Hand-over after the customer visit.

The customer sells bench equipment from a catalogue to technical schools, labs and small shops. Its buyers keep asking for a compact six-axis robot arm that picks, assembles and loads machines at a bench. It wants 300 a year.

- Payload 7 kg with gripper, counted at the tool face. Reach 720 mm from the base's turning axis to the wrist centre.
- In a hard stop the tool face may see three times the payload's weight, downward or sideways.
- Base, shoulder and elbow turn at 220°/s or more, the three wrist axes at 330°/s.
- Travel: base and forearm roll 150° each way, shoulder 110° forward and 70° back, elbow 220° in all, wrist bend 105° each way, tool 300° each way.
- It returns to a taught point within 0.1 mm, and holds its load when the power fails.
- Two people lift it onto the table: 35 kg at most. The base may take 260 mm of width and 340 mm of depth, plugs not counted.
- Existing table plates have four M8 threads on a 208 mm circle, and two 6 mm dowels on that circle, left and right, midway between the threads.
- Existing grippers fit ISO 9409-1-31.5-4-M5. They need two 4 mm air tubes at 6 bar and an 8-pin M12 plug, with no loose lines from the table.
- A partner supplies the control cabinet: 220 V single phase, 1,650 W of motor rating in all.
- It works indoors behind a guard, in dust and occasional splashes.
- A school technician must be able to change worn drive parts with hand tools, and find zero again without measuring equipment.

The catalogue price should be about 12,000 euros without the cabinet. The maker builds small automation machines. It can spend 60,000 euros on tooling, and two fitters must finish six arms a week.

---

## What the shoulder has to hold

The payload weighs 7 × 9.81 = 69 N. I number the axes J1 (base) to J6 (tool). With 335 mm from J2 to J3, a 45 mm elbow offset, 335 mm of forearm and 80 mm from wrist centre to tool face, the longest lever at J2 is 335 + 338 + 80 = 753 mm. The payload then takes 52 N m. The links beyond J2, estimated at 15 kg, add about as much, so J2 holds about 104 N m. J3 holds 69 N × 0.418 m = 29 N m, and about 43 N m with its links.

The 0.1 mm target is harder than it looks. At 753 mm it is 0.46 arc minutes, so backlash decides the gearing.

## Folding six drives into a narrow arm

| Question | Chosen | Rejected, and why |
|---|---|---|
| Gearing | Strain wave units | Planetary: a common 3 arc minutes of backlash is 0.66 mm at the tool |
| J2 motor | Across the yoke under the shoulder, with a belt | In line with its reducer: it would end 60 + 138 = 198 mm from the middle; the yoke ends at about 100 |
| J3 motor | In the upper arm, 181 mm from J3 | At the elbow: 1.6 kg × 9.81 × 0.181 = 2.8 N m more at J2, in the room that J4's motor needs |
| J1 motor | Upright behind the axis | Under the reducer: it would block the cables' way up |
| Links | Hollow sand castings | Die castings: more than a dozen shapes need a die each, far beyond 60,000 euros. Solid blocks: most of each would become chips |

The base is 228 mm wide. Its motor stands between 6 and 124 mm above the table, and a connector box behind it ends 177 mm from the axis.

## Torque, axis by axis

Rated motor speed is 3,000 rpm and the limit 5,000. I count 70% efficiency for cup units, 55% for hollow ones and 97% for belts, and cap the drives at what the reducers bear.

| Axis | Holds, N m | Rated / peak, N m | Motor | Belt teeth | Reducer size, ratio | Top speed |
|---|---|---|---|---|---|---|
| J1 | – | 67 / 178 | 400 W | 25:31 | 25, 80 | 300°/s |
| J2 | 104 | 140 / 204 | 600 W | 25:30 | 25, 100 | 250°/s |
| J3 | 43 | 61 / 96 | 400 W | 25:30 | 20, 80 | 300°/s |
| J4 | 6 | 14 / 41 | 100 W | 25:40 | 17, 50 | 375°/s |
| J5 | 6 | 17 / 29 | 100 W | 25:25 | 17, 80 | 375°/s |
| J6 | – | 4.8 / 12 | 50 W | none | 14, 50 | 600°/s |

J6's rating allows the payload's centre to lie 4.8 / 69 = 70 mm off the tool axis, or 12 / 206 = 58 mm if it must also hold in a stop at three times the weight. J1 to J4 use stock reducers. J5 and J6 use stock gear sets in housings made to order, because the fork and wrist are too small for housed units.

## Joints held from both sides

The yoke's cheeks stand 80 mm apart round a 76 mm drum, and the upper arm's prongs 108 mm apart round a 104 mm elbow. That leaves 2 mm on each side. The reducer on the right locates each link. On the left, a 50 mm ball bearing floats by 0.5 mm on a hollow stub, which also lets the cables through. J3's stub has 0.4 mm of play in its seat, so it settles on the reducer's axis before its screws are tightened.

The upper arm is two shells, joined by five M5 screws and two dowels. J3's stop groove faces into the fork, and in a one-piece arm the opposite prong would block the cutter. The fork's root is scooped out so that the forearm can fold into it.

## Stops that protect the castings

Each axis but J6 has a steel stop pin. J1's peak of 178 N m at 78 mm radius is 2.3 kN. On a 22 mm lever this bends the 12 mm pin to about 300 MPa, which quenched and tempered 42CrMo4 bears, as it yields at 750 MPa or more. In a worse crash the pin bends inside a slot and is replaced. At J2 and J3 the pins meet hard rubber, then a metal ledge.

## Cables that twist, and can be unplugged

Power, signals and air run inside. They pass J1 and J4 through acetal sleeves of 24 and 14.5 mm bore, which keep them off the fast shafts. Clamps give each joint its own free length. J1 twists 170° over 568 mm, or 299°/m. J4 twists 170° over 482 mm, or 353°/m, against 360°/m for torsion cable. The looms are made and tested aside, and join at plugs in the base and elbow. A hood on the forearm carries the M12 socket and both air outlets.

## Materials and processes at 300 a year

| Pieces | Material | Process, and what it asks |
|---|---|---|
| Base, yoke, arm, elbow, forearm, wrist, covers, box, hood | Aluminium A356 | Sand cast, then milled: draft, 2 mm of stock on machined faces, mostly 5.5 mm walls in links and 3.5 to 4 mm in covers |
| Lids | Aluminium 5052 | Laser cut, flat |
| Gaskets, J2 and J3 buffers | NBR | Laser cut from sheet |
| Motor plates, harness bracket | Aluminium 6061 | Laser cut, then machined |
| Pulleys, input caps | Aluminium 6061 | Turned, then milled |
| Input shafts, stubs, trunnion | Steel C45 | Turned, then milled or drilled; fits and bore in one chucking where they must run true |
| J4 stop dog | Steel C45 | Laser cut, then milled |
| J1 stop pin | 42CrMo4 | Turned from hardened and tempered bar |
| Tool flange, J6 adapter | Stainless 303 | Turned, then drilled and milled |
| Sleeves, bushes | Acetal | Turned |
| Plug holders, cable guide | PA12 | Sintered, as their shapes would each need a mould |
| Battery board | FR4 | Made in a panel |

Motors with brakes and absolute encoders, reducers, belts, bearings, seals and connectors are bought. J2 and J3 share pulleys, input shafts and bearings.

## Building it, and opening it again

1. Bolt J1's reducer under the yoke and set both on the base. Fit motor and belt from below.
2. Join the arm's shells and slide the arm between the cheeks. Push J2's reducer in from the right, drive its output screws through the left opening, then close that with the stub.
3. Join forearm and elbow, and mount the elbow in the same way. Fit the wrist, then J6 from the front.
4. Draw in the looms, plug and clamp them, set zero and close the covers.

The belts of J2, J3 and J5 lie behind the right-hand covers. For J1 and J4 the technician opens a lid, unplugs the loom and takes out its holder and the motor. J1's lid is under the base, so the arm must first come off the table. With the left-hand covers off, a 4 mm pin through both links sets J2, J3 and J5, and a steel key of 4 × 9.5 mm in two notches sets J1 and J4. J6's pin hole has no mate in the wrist and would leave it lined up by eye, so J6's housing and the flange's rim have notches too, each 4 mm deep, with 2.5 mm between the two parts. The key's other end is cut back by 4.5 mm over 7 mm of its length to clear the housing's face, and reaches 9.5 − 4 − 2.5 = 3 mm into the flange's notch. The key comes with the arm.

The brakes sit on the motors, so a link falls once its belt or motor is off. With the gripper removed, first lock J2, J3 or J5 at zero with hardened 4 mm pins, which come with the arm, or prop a link that a dead drive keeps from there: J3's links load their pin with 14 N m / 42 mm = 0.33 kN. Across the 2 mm gap and half the depth of its 5 mm hole, this bends the pin to about 330 N × 4.5 mm / 6.3 mm³ = 240 MPa, which hardened steel bears, with a yield point above 1,000 MPa.

## Check against the brief

| Target | Verdict |
|---|---|
| 7 kg payload | Met by calculation: J2 holds 104 of 140 N m, J3 43 of 61 |
| 720 mm reach | Met: 50 + 335 + 338 = 723 mm |
| Hard stop at three times the weight | Missed at full stretch: J2 sees 155 + 52 = 207 N m against 204, J3 about 100 against 96. Sideways, J1 sees 206 × 0.80 = 165 N m from the payload and, with the links' 147 N centred 0.40 m out, at least 147 × 3 × 0.40² / 0.80 = 88 N m from their braking, against 178. J1 to J3 need reducers that bear the full stop with the links' braking added, probably a size up, which costs weight and room. Until then the drives' ramps must keep each joint's whole torque, braked links included, under its peak in the torque table |
| Speeds | Met by gearing: 250 and 375°/s at the slowest, for 220 and 330; under full load to be tested |
| Travel | Met: J1 and J4 ±170° for 150°, J2 125° and 80° for 110° and 70°, J3 251° for 220°, J5 ±120° for 105°, J6 ±360° for 300° |
| 0.1 mm repeatability | To be tested |
| Holding without power | Spring-applied brakes on all six motors; to be tested |
| 35 kg | 30 kg by estimate as drawn; whether the stronger reducers and the wider castings round them fit into the 5 kg left must still be checked |
| Base size | Met: 228 × 308 mm over the sockets, of 260 × 340 |
| Table plate | Met in layout; both dowel holes are round, so their fit on existing plates is to be tested; if they bind, one must become a slot toward the other |
| Gripper face | Missed in one detail: spigot, threads and pin hole fit, but the centre bore is 12 mm, not 20. A 20 mm bore would cut into the flange's sunk screws, so tools centre on the 40 mm spigot. The buyer must say whether any gripper needs that bore; if so, a thicker flange with deeper-sunk screws has to be worked out |
| Air and tool plug | Connections met; the cast hood's tightness at 6 bar to be tested |
| 220 V, 1,650 W | Met: 1,650 W |
| Dust and splashes | Lip seals at J1 to J4, gaskets and sealant; to be tested. The outputs of J5 and J6 have no lip seal yet, so their made-to-order housings must include one |
| Service and zero | Zero: met in layout for all six axes, with pins at J2, J3 and J5 and the key at J1, J4 and J6. Service: met in layout, but J1's belt costs two people a lift off the table. Times to be tested |
| Price, tooling, labour | Not costed. Sand patterns, stock reducers, shared parts and ready-made looms serve them, but suppliers' quotes and a timed build must settle all three before release |

Weak spots remain. J4's cables have only 2% of twist in hand; unless their maker confirms 360°/m for these leads, the controller must hold J4 to the 150° asked for, which twists them by 311°/m. The stops of J2 and J3 don't take a full-speed crash, so ramps and brakes must prevent one. The controller must also keep the wrist off the base. J1's own bearing carries the whole arm: about 230 N m of tilt in the worst hard stop, against roughly 250 allowed. The links' braking is not in that: with 2 g at the tool and their centre 0.35 m out, it adds at least 52 × 2 × 0.35 / 0.75 = 49 N m, so J1 needs a stronger bearing too. That limit and the reducers' sizes need checking on the supplier's drawings. Some paired bearing seats are bored in separate set-ups, and rely on the play in J3's stub and the trunnion. J2's stub has none, though each arm shell holds one of J2's seats: it needs the same play, or the shells' tolerances must be worked out.

The model below still lacks stronger reducers for J1 to J3 and the wider castings round them, a stronger bearing for J1, output seals for J5 and J6, and the zero key and locking pins as pieces. These, the play or tolerances for J2's stub, the suppliers' quotes, a timed build, a trial of the locking pins with the belts off and the buyer's answer on the bore hold up its release.

design.py (build123d, millimetres) builds the pieces and their assembly, and ends with product, the parts list, where each made piece names the folder of its shop programs. Its other words: bodies: what moves as one, the first standing still; joins: how the copies of a body hold; joints: a tree, each at 0 in the pose drawn; stops: copies that meet at the end of a range; couples: gears, screws, belts and cables; cables: drawn only; order: each copy with the way it comes from, and how far; show: about six seconds of the product at work; stands: false if it is held, hung or bolted down; mounted: what a wall, door or bench holds; carries: the load of its use; yearly: how many are made in a year; spec: the ratings, loads, sizes and flows of such a product; drives: what moves each axis; tools: tool points with their payload; unit: two parts of one bought reducer or screw. Part 1 of 6:

FILE: design.py
"""APE compact six-axis robot arm: 7 kg, 720 mm to the wrist centre.

The robot faces -y, and x runs across it. Belts and reducers are on the right (+x), the harness on the left.
Base and yoke are drawn in place, the upper arm about J2, the elbow about J3, forearm and wrist about the wrist centre.
"""
import math
from functools import cache
from typing import NamedTuple

from build123d import *


# ---------------------------------------------------------------- axes and pose
J2 = (-50, 340)  # y, z
ARM_LENGTH = 335
ELBOW_OFFSET = 45
FOREARM_LENGTH = 335
FLANGE_FACE = 80
PAYLOAD = 7  # kg
ARM_LEAN = 48
FOREARM_DROP = 0.8
WRIST_LIFT = 2
J3 = (0, ARM_LENGTH)  # y, z in the upper arm
J4 = (0, ELBOW_OFFSET)  # x, z in the elbow
CENTRE = (0, 0)
RANGE = {1: (-170, 170), 2: (ARM_LEAN - 80, ARM_LEAN + 125), 3: (-245, 6), 4: (-170, 170), 5: (WRIST_LIFT - 120, WRIST_LIFT + 120), 6: (-360, 360)}

IN_ARM = Pos(0, *J2) * Rot(-ARM_LEAN, 0, 0)
IN_ELBOW = IN_ARM * Pos(0, *J3) * Rot(ARM_LEAN + FOREARM_DROP, 0, 0)
IN_FOREARM = IN_ELBOW * Pos(0, -FOREARM_LENGTH, ELBOW_OFFSET)
IN_WRIST = IN_FOREARM * Rot(-WRIST_LIFT, 0, 0)

# ---------------------------------------------------------------- castings and screws
STOCK = 2  # on cast faces that are machined
DRAFT = 1.2  # on square sides of the castings, so that the patterns draw
WALL = 5.5
COVER_WALL = 3.5
LEAD = 0.5  # lead-in of seats
RIM = 1  # chamfer on the rims of base and yoke
DOWEL_PLAY = 0.5  # each way, in the slot that takes the second locator of a pair
FIT, PRESS, TIGHT, RUN = 0.03, 0.1, 0.02, 0.2  # off a spigot, on a pressed sleeve, off an N7 bearing seat, and between what turns in a bought unit
FLOAT = 0.5  # end play of the support bearings: the reducers alone locate the links
SHIFT = 0.4  # play of the J3 stub and the trunnion in their seats: each finds the reducer's axis before its screws are tightened
PITCH = {2.5: 0.45, 3: 0.5, 4: 0.7, 5: 0.8, 6: 1, 8: 1.25, 10: 1}
TAP_DRILL = {2.5: 2.05, 3: 2.5, 4: 3.3, 5: 4.2, 6: 5, 10: 9}
CLEAR = {2.5: 2.9, 3: 3.4, 4: 4.5, 5: 5.5, 6: 6.6, 8: 9}
CAP_HEAD = {2.5: (4.5, 2.5, 2), 3: (5.5, 3, 2.5), 4: (7, 4, 3), 5: (8.5, 5, 4), 6: (10, 6, 5), 8: (13, 8, 6)}  # ISO 4762: diameter, height, key
BUTTON_HEAD = {3: (5.7, 1.65, 2), 5: (9.5, 2.75, 3)}  # ISO 7380
WASHER = {3: (3.2, 7, 0.5), 4: (4.3, 9, 0.8)}  # ISO 7089
DRILL_POINT = 0.3  # of the diameter


def circle_of(count, diameter, first=0, centre=CENTRE):
    """Points evenly spaced on a bolt circle."""
    angles = [math.radians(first + 360 * k / count) for k in range(count)]
    return [(centre[0] + diameter / 2 * math.cos(a), centre[1] + diameter / 2 * math.sin(a)) for a in angles]


def bolt_circle(count, diameter, centre=CENTRE):
    """The same, straddling the centre lines."""
    return circle_of(count, diameter, 180 / count, centre)


def step(point, angle, distance):
    return point[0] + distance * math.cos(math.radians(angle)), point[1] + distance * math.sin(math.radians(angle))


def heading(a, b):
    return math.degrees(math.atan2(b[1] - a[1], b[0] - a[0]))


def box_corners(a0, a1, b0, b1):
    return [(a0, b0), (a1, b0), (a1, b1), (a0, b1)]


def tangent(a, ra, b, rb, hand):
    """Ends of the outer tangent of two circles, to the left (1) or right (-1) of the way from a to b."""
    angle = heading(a, b) + hand * math.degrees(math.acos((ra - rb) / math.dist(a, b)))
    return step(a, angle, ra), step(b, angle, rb)


# ---------------------------------------------------------------- bought drives
class Motor(NamedTuple):
    frame: float
    length: float
    flange: float
    spigot: float
    pcd: float
    screw: float
    shaft: float
    shaft_length: float
    brake: float  # lengths of brake and encoder cap
    encoder: float
    encoder_d: float
    watts: int
    grams: float


# All are ordered with shortened shafts; those that carry a pulley have a shoulder that sets it
MOTOR_600 = Motor(60, 138, 6, 50, 70, 5, 14, 20.5, 30, 22, 38, 600, 2000)
MOTOR_400 = Motor(60, 118, 6, 50, 70, 5, 14, 20.5, 30, 22, 38, 400, 1600)
MOTOR_100 = Motor(40, 88, 5, 30, 46, 4, 8, 15.5, 24, 16, 28, 100, 620)
MOTOR_50 = Motor(40, 76, 5, 30, 46, 4, 8, 15.5, 24, 16, 28, 50, 480)
SPIGOT_LENGTH = 2.5
MOTOR_CORNERS = 68  # across the corners of a 60 body
MOTOR_PLUG, PLUG_NOSE = (12, 7, 7), (10, 5, 4)  # length, width and height of the angled plugs
RATED_RPM, OVERLOAD = 3000, 3


class CupReducer(NamedTuple):
    """Strain wave unit with a cup flexspline. It seats on z = 0, and its output looks to -z."""
    size: int
    ratio: int
    flange_d: float
    flange: float
    pcd: float
    screw: float
    screws: int
    body_d: float
    body: float
    out_d: float
    reach: float  # from the seat to the output face
    out_pcd: float
    out_screw: float
    cam: tuple  # from z, to z
    grams: float


class HatReducer(NamedTuple):
    """Hollow strain wave unit with a hat flexspline. Its ring gear seats on z = 0, and its outer ring is the output."""
    size: int
    ratio: int
    outer_d: float
    outer: float
    height: float  # between the two mounting faces
    pcd: float
    screw: float
    ring_d: float
    ring_pcd: float
    ring_screws: int
    pilot_d: float
    boss_d: float
    boss: float
    shaft_d: float
    bore: float
    tail: float  # of the hollow shaft, under the seat
    grams: float


# J1 to J4 are stock units. No housed stock unit fits the fork or the wrist, so J5 and J6 are stock flat gear sets in housings made to order
J1_UNIT = HatReducer(25, 80, 110, 20, 30, 102, 4, 86, 77, 16, 67, 62, 5.5, 38, 29, 20, 1500)
J2_UNIT = CupReducer(25, 100, 107, 10, 96, 5, 10, 86, 32, 58, 36, 42, 8, (-7, 3), 1500)
J3_UNIT = CupReducer(20, 80, 93, 10, 84, 3, 12, 72, 25, 46, 28, 34, 5, (-7, 3), 980)
J4_UNIT = HatReducer(17, 50, 80, 19, 31, 74, 3, 61, 54, 16, 46, 46, 3.5, 25, 19, 22, 750)
J5_UNIT = CupReducer(17, 80, 80, 5, 74, 3, 12, 64, 6, 52, 10.5, 24, 3, (-1, 4), 460)  # flat series
J6_UNIT = CupReducer(14, 50, 58, 0, 51, 3, 8, 58, 18, 40, 22, 24, 3, (-13, -4.5), 320)  # flat series
J5_CUP, J5_HUB_D = 12.5, 32  # length of the J5 gear set's cup, round which its crossed roller bearing lies; the hub inside it
J5_RIM, J5_CAP_SCREWS = (46, 2), bolt_circle(4, 54)  # bore of the J5 unit's rim, which centres the input cap, and its height over the flange
J2_TURN = 18  # of the J2 unit about its axis, so that its screws miss those of the cover
UNIT_LIMITS = {1: (113, 178), 2: (140, 204), 3: (61, 96), 4: (34, 44), 5: (19, 29), 6: (4.8, 12)}  # N m that each bears: mean, and repeated peak
EFFICIENCY, BELT_EFFICIENCY = {CupReducer: 0.7, HatReducer: 0.55}, 0.97
MESH_D = {14: 36, 17: 43, 20: 51, 25: 64}  # of the flexspline, by size
OUTER_SCREWS = 12
OUTPUT_SCREWS = 8
PILOT_LENGTH = 4
RECESS = 2  # depth to which a link takes a reducer's output ring


# ---------------------------------------------------------------- belt stages
class Belt(NamedTuple):
    """High-torque GT stage: pitch, length and width of the belt, teeth at the motor and at the reducer."""
    pitch: float
    length: float
    width: float
    driver: int
    driven: int

    def pitch_d(self, teeth):
        return teeth * self.pitch / math.pi

    def tip_d(self, teeth):
        return self.pitch_d(teeth) - {5: 1.14, 3: 0.76}[self.pitch]

    @property
    def ratio(self):
        return self.driven / self.driver

    @property
    def centres(self):
        span = self.length - self.pitch * (self.driver + self.driven) / 2
        return (span + math.sqrt(span ** 2 - 2 * (self.pitch_d(self.driven) - self.pitch_d(self.driver)) ** 2)) / 4


J1_BELT = Belt(5, 280, 9, 25, 31)
J2_BELT = Belt(5, 340, 9, 25, 30)
J3_BELT = Belt(5, 500, 9, 25, 30)
J4_BELT = Belt(3, 177, 6, 25, 40)
J5_BELT = Belt(3, 282, 6, 25, 25)
GROOVE = {5: (3.2, 2), 3: (1.9, 1.2)}  # width and depth, by pitch
BELT_BACK = {5: 1.7, 3: 1.2}
PULLEY_WIDTH = {5: 12.5, 3: 9.5}
PULLEY_FLANGE = {5: 1.6, 3: 1.6}
PULLEY_GAP = {5: 8, 3: 6.5}  # from the motor's face to its pulley
PLATE = {60: 6, 40: 5}  # motor plates' thickness, by frame
TENSION = 3  # length of their slots


# ---------------------------------------------------------------- stops and zero marks
class Stop(NamedTuple):
    """A steel pin in one link, which runs in a groove of the other."""
    r: float
    angle: float  # of the pin, in its own link
    pin: tuple  # diameter, length
    out: float  # how far it stands out of its link
    width: float = 0
    depth: float = 0
    buffer: float = 0  # length along the groove

    def at(self, centre=CENTRE):
        return step(centre, self.angle, self.r)

    def turn(self, arc):
        return math.degrees(arc / self.r)


# The pin of J1 wears a polyurethane collar, the grooves of J2 and J3 end in rubber buffers of 90 Shore A, and the pin of J4 meets a dog under four output screws.
# The buffers lie on ledges, whose faces stop the pin before the links meet
STOP = {1: Stop(78, 90, (12, 53), 9, 19, 8), 2: Stop(44.5, 120, (16, 32), 13, 17, 12, 24), 3: Stop(42.5, 55, (10, 28), 11, 11, 10, 20),
        4: Stop(J4_UNIT.pcd / 2, 0, (6, 20), 5.5), 5: Stop(33.5, 180, (4, 12), 4.5, 5, 3.5)}
OVERRUN = 1  # degrees from the end of a range to its stop
BUFFER_MET, LEDGE_MET = 0.5, 1.5  # the same at J2 and J3: to the buffer, and to the ledge under it
BUFFER_SHEET = 5  # thickness of the buffers
STOP_COLLAR = (17, 8)  # diameter, length
STOP_SLOT = (14, 30, 17)  # width, length and depth of the room in which the J1 pin bends in a crash, and spares the castings
STOP_BOSS = 3.5  # wall round the pins' seats in the elbow
DOG_R, DOG_ANGLE, DOG_FOOT, DOG_LUG, DOG_PLATE = (31.5, 40), 52, 2.5, (5.5, 11), 12  # radii, half its angle, its foot's thickness, its lug's width and height, and its stock
# With all links upright or level, a 4 mm pin goes through both links of J2, J3 and J5, and a 4 mm key lies in both notches of J1 and J4.
# The key's stepped end lies in the notches of the J6 housing and the tool flange's rim.
ZERO_PIN, ZERO_DEPTH = 4, 5
ZERO_HOLE = {2: (292, 48), 3: (165, 42), 5: (25, 38)}  # angle and radius
J4_NOTCH_X = -36

# ---------------------------------------------------------------- base
BASE_R = 114
TURNTABLE_R = 97.5
BASE_TOP = 173
FOOT, FOOT_TOP = 18, 32
WAIST = 14
BAND_Z, BAND_TILT, BAND_SLOPE = 120, 9.7, 35
PAD_Z, PAD_X, PAD_SPAN, PAD_D = 152.5, 101.5, 82, 29.5
NECK_X, NECK_Y, NECK_Z = 62, 120, (9, 143)
NECK_CORNER = 6
FAIRING_RIDGE = [(99.5, 51, 0), (92.5, 50, 150)]  # the fairing runs from this ridge back to the neck
FAIRING_FRONT, FAIRING_TAIL = 215, 114  # heading of its front wall from the ridge, and y at which its flank meets the neck
FAIRING_EDGE, FAIRING_BLEND = 8, 20
# The cove in it: height, radius of its floor, and the angle at which the floor turns outward
COVE = [(14, 119, 36), (26, 104.5, 42), (37, 97, 45), (52, 95.5, 45), (68, 94, 44), (84, 93, 40), (98, 93.5, 33), (110, 99, 25), (124, 109, 17)]
COVE_R, COVE_FLARE, COVE_EDGE = 13.5, 25, 1.5
COVE_LIP = (10, 3)  # angle at which the floor starts, and how much higher it stands there
COVE_KNOTS = (0, 16, 32, 41, 49, 57, 65, 73, 83, 97)  # along the spline of each section
BOLT_PCD, BOLT_SEAT = 208, 17
NOTCH_R, NOTCH_LEAN, NOTCH_TOP = 10.5, 15, 44  # the seat takes an ISO 7092 M8 washer, and the back runs out where the chamfer ends
NOTCH_FILLET = 3  # round the seat, left by the ball mill
DOWEL_X = 104
BOX_Y = 177
PLUG_D, PLUG_END, AIR_TUBE = 22, 279, 4
SOCKET_X, SOCKET_Z = 36, (40, 83)
AIR_X, AIR_Z, AIR_END = 12.5, (50, 67.5), 302
# Inside and underside of the base
J1_SEAT = 154
DECK, TOP_PLATE = 6.5, 12
J1_SEAL = (110, 130, 8)
J1_MOTOR = (0, J1_BELT.centres)
J1_MOTOR_FACE = 124
J1_PLATE_SCREWS = [(x, y) for x in (-38, 38) for y in (30, 46)]
HATCH_R, HATCH_TAIL, HATCH_RIM, HATCH_DEPTH = 84, (34, 102), 8, 4.5
BOTTOM_SCREWS = circle_of(6, 2 * HATCH_R + HATCH_RIM, 0)
BOX_SCREWS = [(x, z) for x in (-NECK_X + 8, NECK_X - 8) for z in (NECK_Z[0] + 9, NECK_Z[1] - 9)]
BOX_WALL, BOX_EDGE, BOX_SCREW_SEAT = 4, 5, 136
BATTERY_WINDOW, BATTERY_POCKET, BATTERY_LEAD = (-38, -4, 24, 86), 32, (-21, 78)
BATTERY_SCREWS = [(x, z) for x in (BATTERY_WINDOW[0] - 4, BATTERY_WINDOW[1] + 4) for z in (34, 76)]
BOARD_SIZE, BOARD_AT, BOARD_Y, BOARD_THICK = (70, 42), (-12, 113), 163, 1.6
BOARD_HEADERS = {n: (-17 + 17 * ((n - 1) % 3), 15 - 9 * ((n - 1) // 3)) for n in range(1, 7)}  # one for each encoder
BOARD_SIGNALS, BOARD_BATTERY, HEADER_HEIGHT = (12, -13), (-20, -16), 7
BOARD_HOLES = [(x, y) for x in (-31, 31) for y in (-17, 17)]
SOCKET_HOLE, SOCKET_SCREWS, SOCKET_FLANGE = 23, 24.6, (31, 2.5)  # shell 16 of MIL-DTL-26482, which takes the insert 16-26
PORT_THREAD = 10
EARTH = (13, 25)
TERMINALS = [(35, 104), (49, 104)]  # screws of the blocks that gather the earths and the brake returns
LID, GASKET, GASKET_SHEET = 2, 0.5, 0.6

# ---------------------------------------------------------------- yoke
YOKE_BOTTOM = 175
DRUM_R, CHEEK_R = 58, 59
CHEEK_X, COVER_SEAM, COVER_FOOT = 40, 72, 194
YOKE_X, BULGE_R = 100, 312
FLARE = [(TURNTABLE_R - 0.2, 207), (112.5, 279), (176, 410)]  # r, z
SHOULDER_CONE = [(TURNTABLE_R, 213.5), (55, 246)]
YOKE_FRONT = [(-85, 279), (-72, 246), (-67.5, 212)]
YOKE_REAR = [(29, 300), (45, 256), (72, 214)]
SLOT_FLOOR, TUNNEL_R, CHEEK_EDGE = 236, 40.5, 3.5
TUNNEL_FOOT = (-71.5, 234)  # where its fairing runs into the front
TUNNEL_BLEND, CONE_BLEND = 3, 4  # into the cheeks, and from the turntable's cone into the front
J2_BELT_ANGLE = 106
J2_MOTOR = step(J2, J2_BELT_ANGLE + 180, J2_BELT.centres)
# Each cover screw, and the way in which its pocket opens
CROWN_SCREW_R, CROWN_SCREW_ANGLES = 50.5, (96, 194, 15)
SHOULDER_SCREWS = [(step(J2, a, CROWN_SCREW_R), a) for a in CROWN_SCREW_ANGLES] + [((-78, 280), 205), ((21, 302), 20), ((-57, 200), 180), ((57, 200), 0)]
SHOULDER_POCKET, SHOULDER_POCKET_FLOOR = 10, 76
SHOULDER_TAPS = [(-42, 306), (-6, 316)]
# Inside of the yoke
YOKE_FLOOR, HUB_R, HUB_TOP = 183, 62, 197
J2_SEAT, J2_STUB_SEAT, CHEEK_WALL = 50, -59, 10
J2_MOTOR_FACE = 66
# Motor plates of J2 and J3: their screws, their seat and the motor's way in, across and along the belt
PLATE_SCREWS = [(-35.5, -4), (35.5, -4), (28, 40), (-28, 40)]
PLATE_SEAT = [(-33, -34), (33, -34), (43.5, -4), (35, 49), (-35, 49), (-43.5, -4)]
MOTOR_WINDOW = box_corners(-31, 31, -33, 33)

# ---------------------------------------------------------------- upper arm
ARM_DRAFT = 3
DRUM_X, PRONG_X, ARM_SEAM, ARM_X = 38, 54, 85, 101
POD_R, PRONG_R, POD_ROOT_R, FORK_FLOOR_R = 52, 54, 77, 51
J3_MOTOR = step(J3, -85, J3_BELT.centres)
ARM_WAIST, ARM_WAIST_R = (-35.6, 146), 120
SCOOP_APEX, SCOOP_FLARE, SCOOP_TIP, SCOOP_SHOULDER = 110, 37, 18, 60  # a V with a round tip, whose flanks curve into the prongs
SCOOP_FLOOR, SCOOP_CREST = 37, 8  # from the motor's axis to its floor, and the round by which that runs into the fork's
FORK_RUN_OUT = 35  # angle at which the fork's floor leaves its circle for the rear
POD_BLEND, FORK_BLEND_R, FORK_RIM = 6, 16, 2
ARM_COVER_EDGE = 5
ARM_SCREW_INSET, ARM_SCREW_STATIONS = 4.5, (26, 84, 142)  # from the motor toward J3
ARM_POCKET, ARM_POCKET_FLOOR = 9, 88
PRY_NOTCH = (3, 2.5)  # width and depth, in the seam at each front screw
ARM_TAP_MIDDLE, ARM_TAP_SPAN = (9, 112), 35  # across and along the belt
SHELL_SCREWS = [((0, -51), 270), ((-39, 77), 185), ((55, 77), 0)]
SHELL_POCKET, SHELL_POCKET_FLOOR = 12, -9
# Inside of the arm
INNER_SHELL_SCREWS = [(0, 39.5), (37, -4)]  # across and along the belt
SHELL_DOWELS, DOWEL = [(-50, 8), (60, 122)], (5, 16)
J2_SEAL = (86, 94, 4)
J3_SEAT, J3_STUB_SEAT = 60, -62
J3_MOTOR_FACE = 76
DRUM_WALL, PRONG_WALL = 16, 14  # on the left, where they hold the stops' grooves
ARM_RELIEF = (54, 1)  # milled inside the right cover, over the J3 pulleys

# ---------------------------------------------------------------- elbow
ELBOW_X, ELBOW_FRONT, ELBOW_REAR, ELBOW_EDGE = 52, -101, 46, 7
LIMB_R = 46.5  # half the height of elbow and forearm at the J4 seam
ELBOW_CREST, ELBOW_TAIL_Z, ELBOW_CHIN, ELBOW_BOTTOM = (-25, 87), 78, -89, (-33, -48.5)
# Inside and rear of the elbow
J3_SEAL = (72, 80, 4)
J4_SEAT, BULKHEAD = -75, 7
J4_SEAL = (80, 86, 4)
J4_MOTOR = step(J4, -99, J4_BELT.centres)
J4_MOTOR_FACE = -46.5
SMALL_PLATE_SCREWS = [(-24.5, -10), (-24.5, -1), (24.5, -10), (24.5, 10)]  # at J4 the left pair stands under the harness
ELBOW_WINDOW = (-36, 36, -17, 73)
ELBOW_LID_SCREWS = [(x, z) for x in (-40.5, 40.5) for z in (-12, 27, 66)]

# ---------------------------------------------------------------- forearm
FOREARM_X, FOREARM_REAR = 43.5, 232
FORK_X, FORK_END, FORK_EDGE = 31, 86, 2.5
FORK_NOSE, FORK_CORNER = (62, 9), 4  # the end wall slants forward to this y, and is flat there for this half height
FORK_SWELL, FORK_BLEND = 3, 100  # the prongs' ends stand out of the forearm's height
FORE_COVER_X, FORE_COVER_EDGE, FORE_COVER_WALL = 55.5, 7, 4
BULGE_X, BULGE_SPAN, BULGE_WIDTH, BULGE_FLANK = 60, (-3, 183), 52, 8
FOREARM_SCREWS = [step(CENTRE, a, 44) for a in (124, 236)] + [(y, z) for y in (110, 225) for z in (-41, 41)]
FOREARM_SCREW_SEAT, FOREARM_POCKET = 48, 6.5
FOREARM_TAPS = [(158, -7.5), (158, 7.5)]
HOOD_X, HOOD_Y, HOOD_TOP, HOOD_CREST, HOOD_BACK = 28, (199, 230), 90, 218, 68
HOOD_PLATE = (4, 2)  # the raised plate on its front: height, and margin
TOOL_SOCKET, TOOL_PLUG_D, TOOL_PLUG_END = (15, 73), 16, 130
# Inside of the forearm, and the hood's far side
TOOL_AIR, AIR_RISER_Y = [(-6, 73), (-18, 73)], 210
HOOD_SEAT = 45.5
HOOD_SCREWS = [(x, 225) for x in (-21, 21)]
HOOD_WINDOW = (-24.5, 22, 204, 217)
FOREARM_BULKHEAD = 219
J4_RECESS = 3
J5_SEAT = 37
J5_MOTOR = (J5_BELT.centres, 0)
J5_MOTOR_FACE = 40.5
PULLEY_RELIEF = (30, 1.5)  # milled inside the covers, over the J5 pulleys

# ---------------------------------------------------------------- wrist and flange
WRIST_R, WRIST_X, WRIST_EDGE, WRIST_NECK_R, WRIST_FRONT = 39, 29.5, 2, 28.7, -45
ADAPTER = 6
FLANGE_D, FLANGE_BORE = 44, 12
TOOL_SPIGOT, TOOL_PCD, TOOL_SCREW, TOOL_PIN = (40, 3), 31.5, 5, 5  # spigot, screws and pin of ISO 9409-1-31.5-4-M5; the centre bore is smaller than its 20
# Inside and tail of the wrist
WRIST_TAIL, WRIST_TAIL_Z, WRIST_ROOM = 40, 26, 21.5
WRIST_LID_SCREWS = [(x, z) for x in (-25, 25) for z in (-21.5, 21.5)]
CHANNEL_X, CHANNEL_Z, WRIST_BORE = -25.5, 10, 31
# Dowels that carry the torque of J5, centre the J6 adapter and clock the tool flange: diameter, length, places
J5_DOWELS = (4, 10, bolt_circle(OUTPUT_SCREWS, J5_UNIT.out_pcd)[::4])
ADAPTER_DOWELS = (3, 8, circle_of(2, 49))
FLANGE_DOWEL = (3, 8, circle_of(1, TOOL_PCD, 90))
J6_SEAL, J6_O_RING, ADAPTER_SPIGOT = (8, 14, 4), (35, 1), 4

# ---------------------------------------------------------------- shafts, bearings and stubs
INPUT_BEARING = (15, 28, 7)  # 6902
SUPPORT_BEARING = (50, 65, 7)  # 6810
WRIST_BEARING = (45, 58, 7)  # 6809
J5_BEARING, J5_BEARING_FLANGE = (8, 16, 5), (18, 1.1)  # F688
J5_END_PLAY = 0.2  # of the input shaft with its bearings, so that the cap's screws never load the balls
CIRCLIP = (29.4, 1.2)  # DIN 472 for 28: groove diameter, thickness
O_RING = 1.5
END_WASHER = (5.3, 15, 1.2)  # DIN 9021 M5
# Stations on an input shaft, from the top of the reducer's flange
CAM_Z, CAP_Z, BEARING_Z, PULLEY_Z, SHAFT_END = (-17, -7), (-6, 13), (-2.5, 11.5), 14, 20.5
KEY_Z = (-11.8, 16)
INPUT_SEAT_D, INPUT_COLLAR_D, KEY = 12, 19, (4, 8, 2.5)  # DIN 6885: width, length, depth in the shaft
MOTOR_KEY = (5, 2)  # DIN 6885: width, height over the shaft
SHAFT_FLAT, SHAFT_SHOULDER = 0.5, 1
# Flange, bolt circle and pilot of each stub, and the span from its seat to the link that it carries
STUB_D, STUB_PCD, STUB_PILOT, STUB_SPAN = {2: 84, 3: 68}, {2: 75, 3: 61}, {2: 66, 3: 53}, {2: -J2_STUB_SEAT - DRUM_X, 3: -J3_STUB_SEAT - ELBOW_X}
STUB_FLANGE, STUB_BORE, STUB_SCREWS = 5, 40, 6
BUSH_BORE, BUSH_LENGTH, BUSH_COLLAR, BUSH_BARB = 36, 22, (46, 2), (40.7, 3)
J1_SLEEVE, J4_SLEEVE = (24, 27, 28, 44, 65), (14.5, 17, 18, 31, 59.5)  # bore, seat, outside, collar, free length
SLEEVE_COLLAR, SLEEVE_SEAT = 1.5, 5
J1_PULLEY_WEB, J1_PULLEY_SCREWS = (10.5, 14.5), circle_of(6, 33.5)
TRUNNION_BORE, TRUNNION_PCD, TRUNNION_SCREW_SEAT, WRIST_BEARING_X = 29, 38, -41.5, -40
TRUNNION_DRUM = (50, -50)  # diameter of the drum on which the J6 leads wind, and x of its end

# ---------------------------------------------------------------- what holds and joins the harness
SADDLE, SADDLE_RISE = (21, 10, 1.2), 13.5  # over the harness: inside, width, thickness; and its middle over its seat
BUNDLE = {13: 17.2, 11: 16, 9: 14.5, 7: 12}  # diameter of the harness pressed together, by the number of its leads
SQUEEZED = 0.8  # the bores of the rubber liners are so much smaller
SADDLE_X, SADDLE_EAR = bolt_circle(STUB_SCREWS, STUB_PCD[2])[0]
ARM_SADDLE_X, ARM_SADDLE_STATION = -66, 108  # the pad in the left prong, and its distance from J3
HARNESS_IN_CHEEK, HARNESS_IN_POD = (20, 266), (19, 142)  # y, z toward which the harness leaves the stubs
HARNESS_WAY = {2: heading(J2, HARNESS_IN_CHEEK), 3: heading(J3, HARNESS_IN_POD)}
# In the base a bracket carries a saddle, and a holder with two 40-way sockets and two air unions (x, z)
BRACKET, BASE_SADDLE, BASE_SADDLE_WAY = 8, (20, -52), 20
BRACKET_OUTLINE = [(-45, 13), (22, 13), (22, -14), (5, -32), (23, -77), (35, -72), (79, -10), (79, 10), (45, 37), (-45, 37)]
BASE_LINKS, BASE_UNIONS, BASE_HOLDER_SCREWS = [(44, 98), (60, 98)], [(47, 77), (58, 77)], [(29, 0), (74.5, 0)]
BASE_SOCKET, BASE_PLUG = (14, 28, 20), (12, 26, 20)  # width, height and length
BASE_SOCKET_Y = 14  # its back
SOCKET_CLIP = (0.7, 8)  # it snaps into the holder: how far its stops and barbs stand out, and their width
# In the elbow a holder carries five slim sockets and two air unions, and grips the harness before and after them
ELBOW_LINK_MIDDLE, ELBOW_LINK_PITCH, ELBOW_LINK_Y, ELBOW_SOCKET_Y = (10, 53), 11, (-8, 6), 15
SLIM_SOCKET, SLIM_PLUG, AIR_UNION = (9.6, 15), (8, 15), (9.6, 23)  # diameter, length
MATED = 7  # depth of these plugs in their sockets
ELBOW_HOLDER_SCREWS, ELBOW_HOLDER_SEAT = [(-31, 66), (31, 66)], -10
HOLDER_WALL, HOLDER_EAR = 2, 5
GRIP = (14.5, 8)  # diameter and length of the split rubber bushes in it
J3_GRIP, J3_GRIP_LEAN, J4_GRIP_Y = (-22, 6, 44), 27, -42
FOREARM_SADDLE_Y = 151  # on the right wall
# In the left prong the J6 leads roll in a guide, one round the other
J6_LEAD, J6_LEAD_X = 3.5, -46.8
GUIDE_R, GUIDE_LIP, GUIDE_END, GUIDE_CHANNEL, GUIDE_WALL, GUIDE_FOOT = 32.4, 22.5, 176, 4.2, 1.2, 2.5
GUIDE_SCREWS, GUIDE_ENTRY, GUIDE_TIE_Y = [(50, -12), (50, 12), (215, 0)], 82, 102
DRUM_ENTRY, DRUM_BEND = 217, 11.6  # angle at which the leads leave the drum for its groove, and the radius of the inner one there
WRIST_GRIP, WRIST_LEAD_Z = (-36.5, 4), (3, 6.5)  # x and thickness of the rubber grip in the trunnion, and the heights of its two holes


# ================================================================ machined features
WAYS = {"+X": Vector(1, 0, 0), "-X": Vector(-1, 0, 0), "+Y": Vector(0, 1, 0), "-Y": Vector(0, -1, 0), "+Z": Vector(0, 0, 1), "-Z": Vector(0, 0, -1)}


def spot(side, level, point):
    """A point on a face square to an axis. Its two numbers are y, z on an X face, x, z on a Y face and x, y on a Z face."""
    numbers = list(point)
    numbers.insert("XYZ".index(side[1]), level)
    return Vector(*numbers)


def sheet(side, level):
    """The sketch plane on which those two numbers count."""
    return {"X": Plane.YZ.offset(level), "Y": Plane.XZ.offset(-level), "Z": Plane.XY.offset(level)}[side[1]]


def facing(side, level, point=CENTRE, turn=0):
    """A place on such a face, its z looking out; turn is counted in the face's two numbers."""
    return Plane(spot(side, level, point), x_dir=spot(side, 0, step(CENTRE, turn, 1)), z_dir=WAYS[side]).location


def revolved(points):
    """Solid about z from a half section (r, z)."""
    with BuildPart() as body:
        with BuildSketch(Plane.XZ):
            with BuildLine():
                Polyline(*points, close=True)
            make_face()
        revolve(axis=Axis.Z)
    return body.part


def rounded(corners, radius):
    with BuildSketch() as outline:
        with BuildLine():
            Polyline(*corners, close=True)
        make_face()
        if radius:
            fillet(outline.vertices(), radius)
    return outline.sketch


def oval(a, ra, b, rb):
    """Two circles joined by their outer tangents."""
    left, right, way = tangent(a, ra, b, rb, 1), tangent(a, ra, b, rb, -1), heading(a, b)
    with BuildSketch() as outline:
        with BuildLine():
            Line(*left)
            ThreePointArc(left[1], step(b, way, rb), right[1])
            Line(*right)
            ThreePointArc(right[0], step(a, way, -ra), left[0])
        make_face()
    return outline.sketch


def disc(centre, radius):
    with BuildSketch() as outline:
        with Locations(centre):
            Circle(radius)
    return outline.sketch


def arc_slot(centre, r, angles, width):
    with BuildSketch() as outline:
        with BuildLine(mode=Mode.PRIVATE):
            middle = CenterArc(centre, r, angles[0], angles[1] - angles[0])
        SlotArc(middle, width)
    return outline.sketch


def sector(r0, r1, start, end):
    """Part of a ring about the origin, between two angles."""
    inner, outer = ([step(CENTRE, angle, r) for angle in (start, (start + end) / 2, end)] for r in (r0, r1))
    with BuildSketch() as outline:
        with BuildLine():
            ThreePointArc(*outer)
            Line(outer[-1], inner[-1])
            ThreePointArc(*inner[::-1])
            Line(inner[0], outer[0])
        make_face()
    return outline.sketch


def prism(outline, axis, start, end, taper=0):
    """An outline drawn at start and extruded along an axis to end, narrowing by its taper."""
    side = ("+" if end > start else "-") + axis
    with BuildPart() as body:
        extrude(sheet(side, start) * outline, amount=abs(end - start), dir=WAYS[side])
        if taper:
            walls = body.faces().sort_by(Axis((0, 0, 0), WAYS[side]))[1:-1]
            draft(walls, Plane(spot(side, start, CENTRE), z_dir=WAYS[side]), taper)
    return body.part


def across(outline, half_width):
    """A side view extruded both ways from the parting at x = 0."""
    with BuildPart() as body:
        add(prism(outline, "X", 0, half_width, DRAFT))
        mirror(about=Plane.YZ)
    return body.part


def post(axis, centre, radius, start, end):
    return prism(disc(centre, radius), axis, start, end)


def block(x0, x1, y0, y1, z0, z1):
    return Solid.make_box(x1 - x0, y1 - y0, z1 - z0, Plane((x0, y0, z0)))


class Skim(NamedTuple):
    """A face milled right across."""
    side: str
    level: float

    def tools(self):
        return [prism(disc(CENTRE, 600), self.side[1], self.level, self.level + 20 * int(self.side[0] + "1"))]


class Pocket(NamedTuple):
    """A milled floor at level, cleared to height above it."""
    side: str
    level: float
    corners: list
    radius: float
    height: float

    def tools(self):
        return [prism(rounded(self.corners, self.radius), self.side[1], self.level, self.level + self.height * int(self.side[0] + "1"))]


class Slots(NamedTuple):
    """Round-ended slots, each given by the centres of its ends, with their floor at level."""
    side: str
    level: float
    runs: list
    width: float
    height: float

    def tools(self):
        top = self.level + self.height * int(self.side[0] + "1")
        return [prism(oval(a, self.width / 2, b, self.width / 2), self.side[1], self.level, top) for a, b in self.runs]


class Track(NamedTuple):
    """A round-ended groove along a circle, counter-clockwise from the first angle to the second, with its floor at level."""
    side: str
    level: float
    centre: tuple
    r: float
    angles: tuple
    width: float
    height: float

    def tools(self):
        return [prism(arc_slot(self.centre, self.r, self.angles, self.width), self.side[1], self.level, self.level + self.height * int(self.side[0] + "1"))]


class Bore(NamedTuple):
    """A round pocket from the face at level. A fit is bored to H7 and has a lead-in."""
    side: str
    level: float
    centre: tuple
    d: float
    depth: float
    fit: bool = False
    above: float = STOCK + 1

    def tools(self):
        r = self.d / 2
        mouth = [(r, -LEAD), (r + 2 * LEAD, LEAD), (r, LEAD)] if self.fit else []
        return [facing(self.side, self.level, self.centre) * revolved([(0, -self.depth), (r, -self.depth), *mouth, (r, self.above), (0, self.above)])]


class BackFace(NamedTuple):
    """A ring face that looks away from the spindle, cut by a T-slot cutter through a bore."""
    side: str
    level: float
    centre: tuple
    d: float
    through: float
    depth: float = 4

    def tools(self):
        return [facing(self.side, self.level, self.centre) * post("Z", CENTRE, self.d / 2, -self.depth, 0)]


class Rim(NamedTuple):
    """The chamfer round the outer edge of a round face at level."""
    side: str
    level: float
    r: float

    def tools(self):
        return [facing(self.side, self.level) * revolved([(self.r - 2 * RIM, RIM), (self.r + RIM, -2 * RIM), (self.r + RIM, RIM)])]


class Holes(NamedTuple):
    """Holes from the face at level: "drill", "flat" (flat-bottomed), "ream", "seat" (reamed, with a flat floor that stops a pin) or "tap" (d is then the thread)."""
    side: str
    level: float
    points: list
    d: float
    depth: float
    kind: str = "drill"
    above: float = LEAD

    @property
    def drill(self):
        """Diameter and full depth of the drilled hole."""
        if self.kind == "tap":
            return TAP_DRILL[self.d], self.depth + 2 * PITCH[self.d]
        pilot = self.d - (0.25 if self.d > 13 else 0.2)
        return {"ream": (pilot, self.depth + 1), "seat": (pilot, self.depth)}.get(self.kind, (self.d, self.depth))

    @property
    def flat(self):
        return self.kind in ("flat", "seat")

    @property
    def sized(self):
        """Depth to which the reamer or the tap goes."""
        return self.depth - LEAD * (self.kind == "seat")

    def tools(self):
        d, depth = self.drill
        tip = depth + (not self.flat) * DRILL_POINT * d
        sized = [(d / 2, -self.sized), (self.d / 2, -self.sized)] if d < self.d else []
        hole = revolved([(0, -tip), (d / 2, -depth), *sized, (self.d / 2, self.above), (0, self.above)])
        return [facing(self.side, self.level, point) * hole for point in self.points]


def machine(features):
    """Cuts the features, in their order, from the part that is being built."""
    for feature in features:
        add(feature.tools(), mode=Mode.SUBTRACT)


def stop_track(n, side, face, centre, start, sense, beyond, overrun=OVERRUN):
    """The groove of a stop. As drawn the pin stands at the angle start in it, and moves with the joint (1) or against it (-1); the groove goes on by beyond."""
    stop = STOP[n]
    low, high = sorted(start + sense * angle for angle in RANGE[n])
    more = overrun + stop.turn(beyond)
    return Track(side, face - stop.depth * int(side[0] + "1"), centre, stop.r, (low - more, high + more), stop.width, stop.depth + LEAD)


def buffered(n):
    """How far a groove goes on beyond the pin's middle at the stop: to the middle of the buffer's round end."""
    return STOP[n].pin[0] / 2 + STOP[n].buffer - STOP[n].width / 2


def buffered_track(n, side, face, centre, start, sense):
    """A groove, and beyond both its ends the shallow runs whose floors are the buffers' ledges."""
    stop = STOP[n]
    track = stop_track(n, side, face, centre, start, sense, (stop.pin[0] - stop.width) / 2, LEDGE_MET)
    ends = stop_track(n, side, face, centre, start, sense, buffered(n), BUFFER_MET).angles
    ledge = track._replace(level=face - BUFFER_SHEET * int(side[0] + "1"), height=BUFFER_SHEET + LEAD)
    return track, [ledge._replace(angles=tuple(sorted(run))) for run in zip(track.angles, ends)]


def zero_hole(n, side, level, centre=CENTRE, depth=ZERO_DEPTH):
    return Holes(side, level, [step(centre, *ZERO_HOLE[n])], ZERO_PIN, depth, "ream")


def zero_notch(side, face, x, rim):
    """A notch in the rim of a joint's face."""
    return Slots(side, face - ZERO_PIN * int(side[0] + "1"), [((x, rim - 1.5), (x, rim + 6))], ZERO_PIN, ZERO_PIN + LEAD)


def dowel_holes(side, level, pins):
    d, length, points = pins
    return Holes(side, level, points, d, length / 2, "ream")


def dowel_slot(side, level, pins, other):
    """For the last dowel: as wide as it, and drawn out toward the other locator, so that their distance may scatter."""
    d, length, (*_, point) = pins
    run = [step(point, heading(point, other), way * DOWEL_PLAY) for way in (1, -1)]
    return Slots(side, level - (length / 2 + LEAD) * int(side[0] + "1"), [run], d, length / 2 + 2 * LEAD)


def lug(centre, point, radius, start, end, reach=-8):
    """A boss round a point, run toward a joint's centre or, with a positive reach, away from it."""
    return prism(oval(point, radius, step(point, heading(centre, point), reach), radius + 1), "X", start, end)


def pockets(screws, reach=14):
    """Runs of the edge pockets for a list of (screw, way out)."""
    return [(point, step(point, way, reach)) for point, way in screws]


def places(screws):
    return [point for point, _ in screws]


def beside(motor, reducer, offsets):
    """Points given across and along a belt, from its motor."""
    way = heading(motor, reducer)
    return [step(step(motor, way - 90, u), way, v) for u, v in offsets]


def stepped(outside, inside=(), edge=LEAD):
    """Half section of a turned piece from its steps (diameter, from z, to z), every outer corner chamfered."""
    points = [(d / 2, z) for d, *ends in outside for z in ends]
    points += [(d / 2, z) for d, *ends in reversed(inside) for z in reversed(ends)] or [(0, outside[-1][2]), (0, outside[0][1])]
    section = []
    for before, here, after in zip(points[-1:] + points, points, points[1:] + points[:1]):
        a, b = Vector(before) - Vector(here), Vector(after) - Vector(here)
        size = min(edge, 0.4 * a.length, 0.4 * b.length)
        convex = a.cross(b).Z < 0 and here[0] > 0 and edge > 0
        section += [tuple(Vector(here) + way.normalized() * size)[:2] for way in (a, b)] if convex else [here]
    return section


def ring(bore, outside, z0, z1, edge=0.3):
    return revolved(stepped([(outside, z0, z1)], [(bore, z0, z1)], edge))


class Turned(NamedTuple):
    """A lathe piece: its steps (diameter, from z, to z) outside and inside, and its grooves, given alike."""
    outside: list
    inside: list = []
    grooves: list = []
    edge: float = LEAD

    def solid(self):
        with BuildPart() as piece:
            add(revolved(stepped(self.outside, self.inside, self.edge)))
            for d, z0, z1 in self.grooves:
                within = d < next(outer for outer, low, high in self.outside if low <= z0 < high) - 4
                add(post("Z", CENTRE, d / 2, z0, z1) if within else ring(d, d + 10, z0, z1, 0), mode=Mode.SUBTRACT)
        return piece.part


def turned_piece(blank, features=()):
    with BuildPart() as piece:
        add(blank.solid())
        machine(features)
    return piece.part


def inset(outline, by):
    if not by:
        return outline
    with BuildSketch() as smaller:
        add(outline)
        offset(amount=-by, kind=Kind.INTERSECTION)
    return smaller.sketch


def hollow(skin, *rooms):
    with BuildPart() as casting:
        add(skin)
        for room in rooms:
            add(room, mode=Mode.SUBTRACT)
    return casting.part


def mirrored(part):
    with BuildPart() as other:
        add(part)
        mirror(about=Plane.YZ, mode=Mode.REPLACE)
    return other.part


def bosses(screws, radius, start, end, taper=0):
    """A boss round each (screw, way out), run outward into the wall."""
    return [prism(oval(a, radius, b, radius + 1), "X", start, end, taper) for a, b in pockets(screws, 8)]


def cheek(outline, x, way, edge):
    """A slab beyond x, with its inner edge rounded."""
    with BuildPart() as slab:
        add(prism(outline, "X", way * x, way * (x + edge + 3)))
        fillet(slab.edges().group_by(Axis.X)[0 if way > 0 else -1], edge)
    return slab.part


def web(outline, half_gap, blend, into=1, margin=1):
    """A wall from cheek to cheek, with its fillets, on a foot that reaches into each."""
    with BuildPart() as wall:
        add(prism(outline, "X", 0, half_gap + into))
        add(prism(inset(outline, -blend - margin), "X", half_gap, half_gap + into))
        inside = [e for e in wall.edges().filter_by_position(Axis.X, half_gap - 0.01, half_gap + 0.01) if (sheet("+X", half_gap) * outline).distance_to(e) < 0.01]
        fillet(inside, blend)
        mirror(about=Plane.YZ)
    return wall.part


# ================================================================ base
def base_r(z):
    return BASE_R - (BASE_R - TURNTABLE_R) * z / BASE_TOP


def base_cone(inset, z0, z1):
    return revolved([(0, z0), (base_r(z0) - inset, z0), (base_r(z1) - inset, z1), (0, z1)])


def base_band(inset, top):
    """The full cone above the waist's slanted upper edge."""
    slope = math.tan(math.radians(BAND_SLOPE))
    r = base_r(BAND_Z) - WAIST / 2 - 1.3 * inset
    with BuildPart() as band:
        add(base_cone(inset, 60, top))
        with Locations(Pos(0, 0, BAND_Z) * Rot(-BAND_TILT, 0, 0)):
            add(revolved([(0, -30), (r - 30 * slope, -30), (r + 90 * slope, 90), (0, 90)]), mode=Mode.INTERSECT)
    return band.part


def neck_outline(inset=0):
    return rounded(box_corners(inset - NECK_X, NECK_X - inset, NECK_Z[0] + inset, NECK_Z[1] - inset), NECK_CORNER)


def hatch_outline(rim):
    """The bottom opening: round, with a tail for the motor."""
    with BuildSketch() as outline:
        Circle(HATCH_R + rim)
        add(rounded(box_corners(-HATCH_TAIL[0] - rim / 2, HATCH_TAIL[0] + rim / 2, 0, HATCH_TAIL[1] + rim / 2), 12))
    return outline.sketch


@cache
def fairing(wall):
    """Right half of the neck for the connector box, flared into the column."""
    with BuildPart() as neck:
        for *ridge, z in FAIRING_RIDGE:
            front, tail = step(ridge, FAIRING_FRONT, 40), (NECK_X, FAIRING_TAIL)
            with BuildSketch(Plane.XY.offset(z)) as plan:
                add(rounded([(-10, front[1]), front, tuple(ridge), tail, (NECK_X, NECK_Y + 20), (-10, NECK_Y + 20)], 0))
                for corner, radius in ((ridge, FAIRING_EDGE), (tail, FAIRING_BLEND)):
                    fillet(plan.vertices().sort_by_distance(corner)[0], radius)
                if wall:
                    offset(amount=-wall)
        loft(ruled=True)
        side = box_corners(0, NECK_Y + STOCK + 1.3 - 2 * wall, NECK_Z[0] - 0.7 + wall, NECK_Z[1] + 0.7 - wall)
        add(prism(rounded(side, 0), "X", 0, 110, DRAFT), mode=Mode.INTERSECT)
        if not wall:
            level = neck.edges().filter_by(lambda e: e.bounding_box().size.Z < 3 and e.bounding_box().size.Y > 0.5)
            fillet([e for e in level if e.bounding_box().min.X > NECK_X - 1 and e.center().Y > 35], NECK_CORNER)
        add(cove(wall), mode=Mode.SUBTRACT)
        if not wall:
            fillet(neck.edges(Select.NEW), COVE_EDGE)
    return neck.part


def cove(wall):
    """The crescent that leads the waist out to the fairing's flank, and leaves room over the rear bolt."""
    with BuildPart() as crescent:
        for z, floor, angle in COVE:
            lip = [step(CENTRE, COVE_LIP[0] + k * (angle - COVE_LIP[0]), floor + COVE_LIP[1] * (1 - k) ** 2 - wall) for k in (0, 0.4, 0.8)]
            back = [step(step(CENTRE, angle, floor + COVE_R), 90 + COVE_FLARE + k * (90 + angle - COVE_FLARE), COVE_R + wall) for k in (1, 2 / 3, 1 / 3, 0)]
            out = [step(back[-1], COVE_FLARE, length) for length in (8, 18, 32)]
            with BuildSketch(Plane.XY.offset(z)):
                with BuildLine():
                    add(Edge.make_spline(lip + back + out, parameters=COVE_KNOTS))
                    Polyline(out[-1], (out[-1][0] + 15, lip[0][1]), lip[0])
                make_face()
        loft()
    return crescent.part


@cache
def base_skin():
    with BuildPart() as base:
        add(revolved([(0, -6), (base_r(-6), -6), (base_r(FOOT), FOOT), (base_r(FOOT_TOP) - WAIST, FOOT_TOP), (base_r(150) - WAIST, 150), (0, 150)]))
        add(base_band(0, BASE_TOP + 6))
        add([fairing(0), mirrored(fairing(0))])
        # Pads for the transport brackets
        pad = oval((-PAD_SPAN / 2, PAD_Z), PAD_D / 2 + 0.5, (PAD_SPAN / 2, PAD_Z), PAD_D / 2 + 0.5)
        add([prism(pad, "X", way * 70, way * PAD_X, DRAFT) for way in (1, -1)])
        # Stock on top and bottom, drafted from the parting
        add(across(rounded(box_corners(-130, 140, -2 * STOCK, BASE_TOP + 2 * STOCK), 0), 120), mode=Mode.INTERSECT)
    return base.part

@cache
def base_room():
    """What the core forms."""
    deck, ring_r = J1_SEAT - DECK - STOCK, J1_UNIT.ring_pcd / 2 + 6
    with BuildPart() as room:
        add(base_cone(WAIST + WALL, 12, 150))
        add(base_band(WALL + 1, BASE_TOP - TOP_PLATE))
        add(prism(neck_outline(WALL + 1), "Y", 30, NECK_Y + 8))
        add(prism(hatch_outline(0), "Z", -8, 34))
        add([fairing(WALL + 1.5), mirrored(fairing(WALL + 1.5))])
        add([post("Z", bolt, NOTCH_R + WALL + 1, 8, FOOT_TOP + WALL) for bolt in bolt_circle(4, BOLT_PCD)], mode=Mode.SUBTRACT)
        # The well of the reducer, hanging from the top and stepped over the motor's pulley, and the ribs that carry the motor plate
        well_r, seal_r = J1_UNIT.outer_d / 2 + 3, J1_SEAL[1] / 2 + WALL
        add(revolved([(0, deck), (ring_r, deck), (ring_r + STOCK, deck + STOCK), (well_r + 2, deck + STOCK), (well_r + WALL, deck + 5), (well_r + WALL, J1_SEAT + 2),
                      (seal_r, J1_SEAT + 7), (seal_r, 200), (0, 200)]), mode=Mode.SUBTRACT)
        for way in (-1, 1):
            rib = oval(*[v for x, y in J1_PLATE_SCREWS if x * way > 0 for v in ((x, y), 6.5)])
            add(prism(rib, "Z", J1_MOTOR_FACE + PLATE[60] - STOCK, 170), mode=Mode.SUBTRACT)
        for x, z in BOX_SCREWS:
            add(prism(oval((x, z), 6, (x * 1.2, z + math.copysign(10, z - 70)), 10), "Y", NECK_Y - 16, NECK_Y + 10), mode=Mode.SUBTRACT)
        add(post("Z", CENTRE, J1_UNIT.pilot_d / 2 - STOCK, deck - 1, 170))
        add(post("Z", CENTRE, well_r, J1_SEAT + STOCK, BASE_TOP + 8))
    return room.part


def base_casting():
    return hollow(base_skin(), base_room())


J1_RING_SCREWS = circle_of(J1_UNIT.ring_screws, J1_UNIT.ring_pcd)
BASE_CUTS = [
    Skim("-Z", 0),
    Rim("-Z", 0, BASE_R),
    Bore("-Z", 0, CENTRE, 2 * (HATCH_R + HATCH_RIM) + 1, HATCH_DEPTH),
    Pocket("-Z", HATCH_DEPTH, box_corners(-HATCH_TAIL[0] - 4.5, HATCH_TAIL[0] + 4.5, 60, HATCH_TAIL[1] + 4.5), 12, 5),
    Pocket("-Z", J1_MOTOR_FACE + PLATE[60], box_corners(-46.5, 46.5, 20, 54.5), 10.5, 3),
    Holes("-Z", HATCH_DEPTH, BOTTOM_SCREWS, 3, 7, "tap"),
    Holes("-Z", 0, [(-DOWEL_X, 0), (DOWEL_X, 0)], 6, 31, "ream"),
    Skim("+Z", BASE_TOP),
    Rim("+Z", BASE_TOP, TURNTABLE_R),
    Bore("+Z", BASE_TOP, CENTRE, J1_SEAL[1], J1_SEAL[2], True),
    Bore("+Z", J1_SEAT + STOCK, CENTRE, J1_UNIT.outer_d + 4, STOCK),
    Bore("+Z", J1_SEAT, CENTRE, J1_UNIT.pilot_d, DECK + STOCK + 1, True),
    BackFace("+Z", J1_SEAT - DECK, CENTRE, J1_UNIT.ring_pcd + 9, J1_UNIT.pilot_d),
    Holes("+Z", J1_SEAT, J1_RING_SCREWS, CLEAR[4], DECK + 1),
    stop_track(1, "+Z", BASE_TOP, CENTRE, STOP[1].angle, 1, (STOP_COLLAR[0] - STOP[1].width) / 2),
    zero_notch("+Z", BASE_TOP, 0, TURNTABLE_R),
    Skim("+Y", NECK_Y),
    Holes("+Y", NECK_Y, BOX_SCREWS, 4, 10.5, "tap"),
]
# The band overhangs the bolts, so their notches are milled from the side, with the base turned
BOLT_TURN = 45
BASE_BOLT_HOLES = Holes("-Z", 0, bolt_circle(4, BOLT_PCD), CLEAR[8], BOLT_SEAT + 2, above=2 * STOCK)
BASE_JIG_HOLES = [
    Holes("-Z", J1_MOTOR_FACE + PLATE[60], J1_PLATE_SCREWS, 4, 10, "tap"),
    *[Holes(side, x, [(-PAD_SPAN / 2, PAD_Z), (PAD_SPAN / 2, PAD_Z)], 6, 10, "tap") for side, x in (("+X", PAD_X), ("-X", -PAD_X))],
]


def bolt_notch():
    """Round-backed, and open to +x; its axis crosses the bolt's where the fillet ends."""
    lean = math.tan(math.radians(NOTCH_LEAN))
    back = (BOLT_PCD / 2 - NOTCH_FILLET * lean, 0)
    with BuildPart() as notch:
        with BuildSketch(Plane.XY.offset(BOLT_SEAT)):
            add(oval(back, NOTCH_R, step(back, 0, 25), NOTCH_R))
        extrude(amount=(NOTCH_TOP - BOLT_SEAT) * math.hypot(1, lean), dir=(lean, 0, 1))
        fillet(notch.edges().group_by(Axis.Z)[0], NOTCH_FILLET)
    return notch.part


def notched_base():
    with BuildPart() as base:
        add(base_casting())
        with PolarLocations(0, 4, BOLT_TURN):
            add(bolt_notch(), mode=Mode.SUBTRACT)
    return base.part


def make_base():
    with BuildPart() as base:
        add(notched_base())
        machine([BASE_BOLT_HOLES, *BASE_CUTS, *BASE_JIG_HOLES])
    return base.part


# ================================================================ connector box
SOCKETS = [(SOCKET_X, z) for z in SOCKET_Z]
AIR_INLETS = [(AIR_X, z) for z in AIR_Z]
SOCKET_HOLES = [p for centre in SOCKETS for p in bolt_circle(4, SOCKET_SCREWS * math.sqrt(2), centre)]
BOARD_SCREWS = [(BOARD_AT[0] + x, BOARD_AT[1] + z) for x, z in BOARD_HOLES]


def battery_pocket(wall):
    """It shuts the cell off from the motors' wiring."""
    return prism(inset(rounded(box_corners(*BATTERY_WINDOW), 5), -wall), "Y", BOX_Y, BOX_Y - BATTERY_POCKET - wall, 2)


def box_skin():
    with BuildPart() as box:
        add(prism(neck_outline(-0.3), "Y", NECK_Y - STOCK, BOX_Y, DRAFT))
        fillet(box.edges().group_by(Axis.Y)[-1], BOX_EDGE)
        add(battery_pocket(0), mode=Mode.SUBTRACT)
    return box.part


def box_room():
    """With columns for the screws, posts for the board, the terminals and the earth wire, and a boss for the air inlets."""
    with BuildPart() as room:
        add(prism(neck_outline(BOX_WALL - 0.3), "Y", NECK_Y - STOCK - 1, BOX_Y - BOX_WALL, DRAFT))
        for x, z in BOX_SCREWS:
            add(prism(oval((x, z), 6.5, (x * 1.15, z + math.copysign(8, z - 70)), 12), "Y", BOX_Y, NECK_Y - 5), mode=Mode.SUBTRACT)
        add([prism(disc(p, 4.5), "Y", BOX_Y - 1, BOARD_Y, 4) for p in BOARD_SCREWS + TERMINALS], mode=Mode.SUBTRACT)
        add(prism(disc(EARTH, 6), "Y", BOX_Y - 1, BOARD_Y - STOCK, 4), mode=Mode.SUBTRACT)
        add(prism(oval(AIR_INLETS[0], 8, AIR_INLETS[1], 8), "Y", BOX_Y - 1, BOX_Y - PORT_THREAD, 2), mode=Mode.SUBTRACT)
        add(battery_pocket(BOX_WALL), mode=Mode.SUBTRACT)
    return room.part


def box_casting():
    return hollow(box_skin(), box_room())


BOX_CUTS = [
    Skim("-Y", NECK_Y),
    Holes("-Y", NECK_Y, BOX_SCREWS, CLEAR[4], BOX_SCREW_SEAT - NECK_Y + 1),
    Holes("-Y", BOARD_Y - STOCK, [EARTH], 12, STOCK, "flat"),  # left bare of paint
    Holes("+Y", BOX_Y, BOX_SCREWS, 8, BOX_Y - BOX_SCREW_SEAT, "flat"),
    Holes("+Y", BOX_Y, SOCKETS, SOCKET_HOLE, BOX_WALL + 1),
    Holes("+Y", BOX_Y - BATTERY_POCKET, [BATTERY_LEAD], 8, BOX_WALL + 1),
    Holes("+Y", BOX_Y, AIR_INLETS, PORT_THREAD, PORT_THREAD + 2.5, "tap"),
    Holes("+Y", BOX_Y, SOCKET_HOLES + BATTERY_SCREWS, 3, BOX_WALL + 1.5, "tap"),
]
BOX_JIG_HOLES = [Holes("-Y", BOARD_Y, BOARD_SCREWS + TERMINALS, 3, 8.5, "tap"), Holes("-Y", BOARD_Y, [EARTH], 4, 8.5, "tap")]


def make_connector_box():
    with BuildPart() as box:
        add(box_casting())
        machine(BOX_CUTS + BOX_JIG_HOLES)
    return box.part


# ================================================================ yoke and shoulder covers
def yoke_outline():
    front, rear = tangent(J2, CHEEK_R, YOKE_FRONT[0], 0, -1)[0], tangent(J2, CHEEK_R, YOKE_REAR[0], 0, 1)[0]
    with BuildSketch() as outline:
        with BuildLine():
            ThreePointArc(rear, step(J2, 90, CHEEK_R), front)
            Line(front, YOKE_FRONT[0])
            ThreePointArc(*YOKE_FRONT)
            Polyline(YOKE_FRONT[-1], (YOKE_FRONT[-1][0], 150), (YOKE_REAR[-1][0], 150), YOKE_REAR[-1])
            ThreePointArc(*YOKE_REAR)
            Line(YOKE_REAR[0], rear)
        make_face()
    return outline.sketch


@cache
def shoulder_body(wall, floor):
    """Cheeks and covers as one body: the side view, flared up from the turntable and crowned across."""
    flare = [(r - wall * (1 + 0.06 * k), z) for k, (r, z) in enumerate(FLARE)]
    with BuildPart() as body:
        add(across(inset(yoke_outline(), wall), YOKE_X + 2))
        with BuildSketch(Plane.XZ):
            with BuildLine():
                ThreePointArc(*flare)
                Polyline(flare[0], (flare[0][0], floor), (0, floor), (0, flare[-1][1]), flare[-1])
            make_face()
        revolve(axis=Axis.Z, revolution_arc=360, mode=Mode.INTERSECT)
        for way in (1, -1):
            add(post("Z", (way * (YOKE_X + 0.5 - BULGE_R), 0), BULGE_R - wall, 140, 420), mode=Mode.INTERSECT)
    return body.part


def turntable(wall, floor):
    cone = [(r - wall, z - wall / 2) for r, z in SHOULDER_CONE]
    return revolved([(0, floor), (cone[0][0], floor), *cone, (0, cone[1][1])])


def tunnel_outline(wall):
    """Side view of the motor's tunnel, faired into the front."""
    foot = step(TUNNEL_FOOT, -35, wall)
    return oval(step(foot, -35, 8), 8, J2_MOTOR, TUNNEL_R - wall)
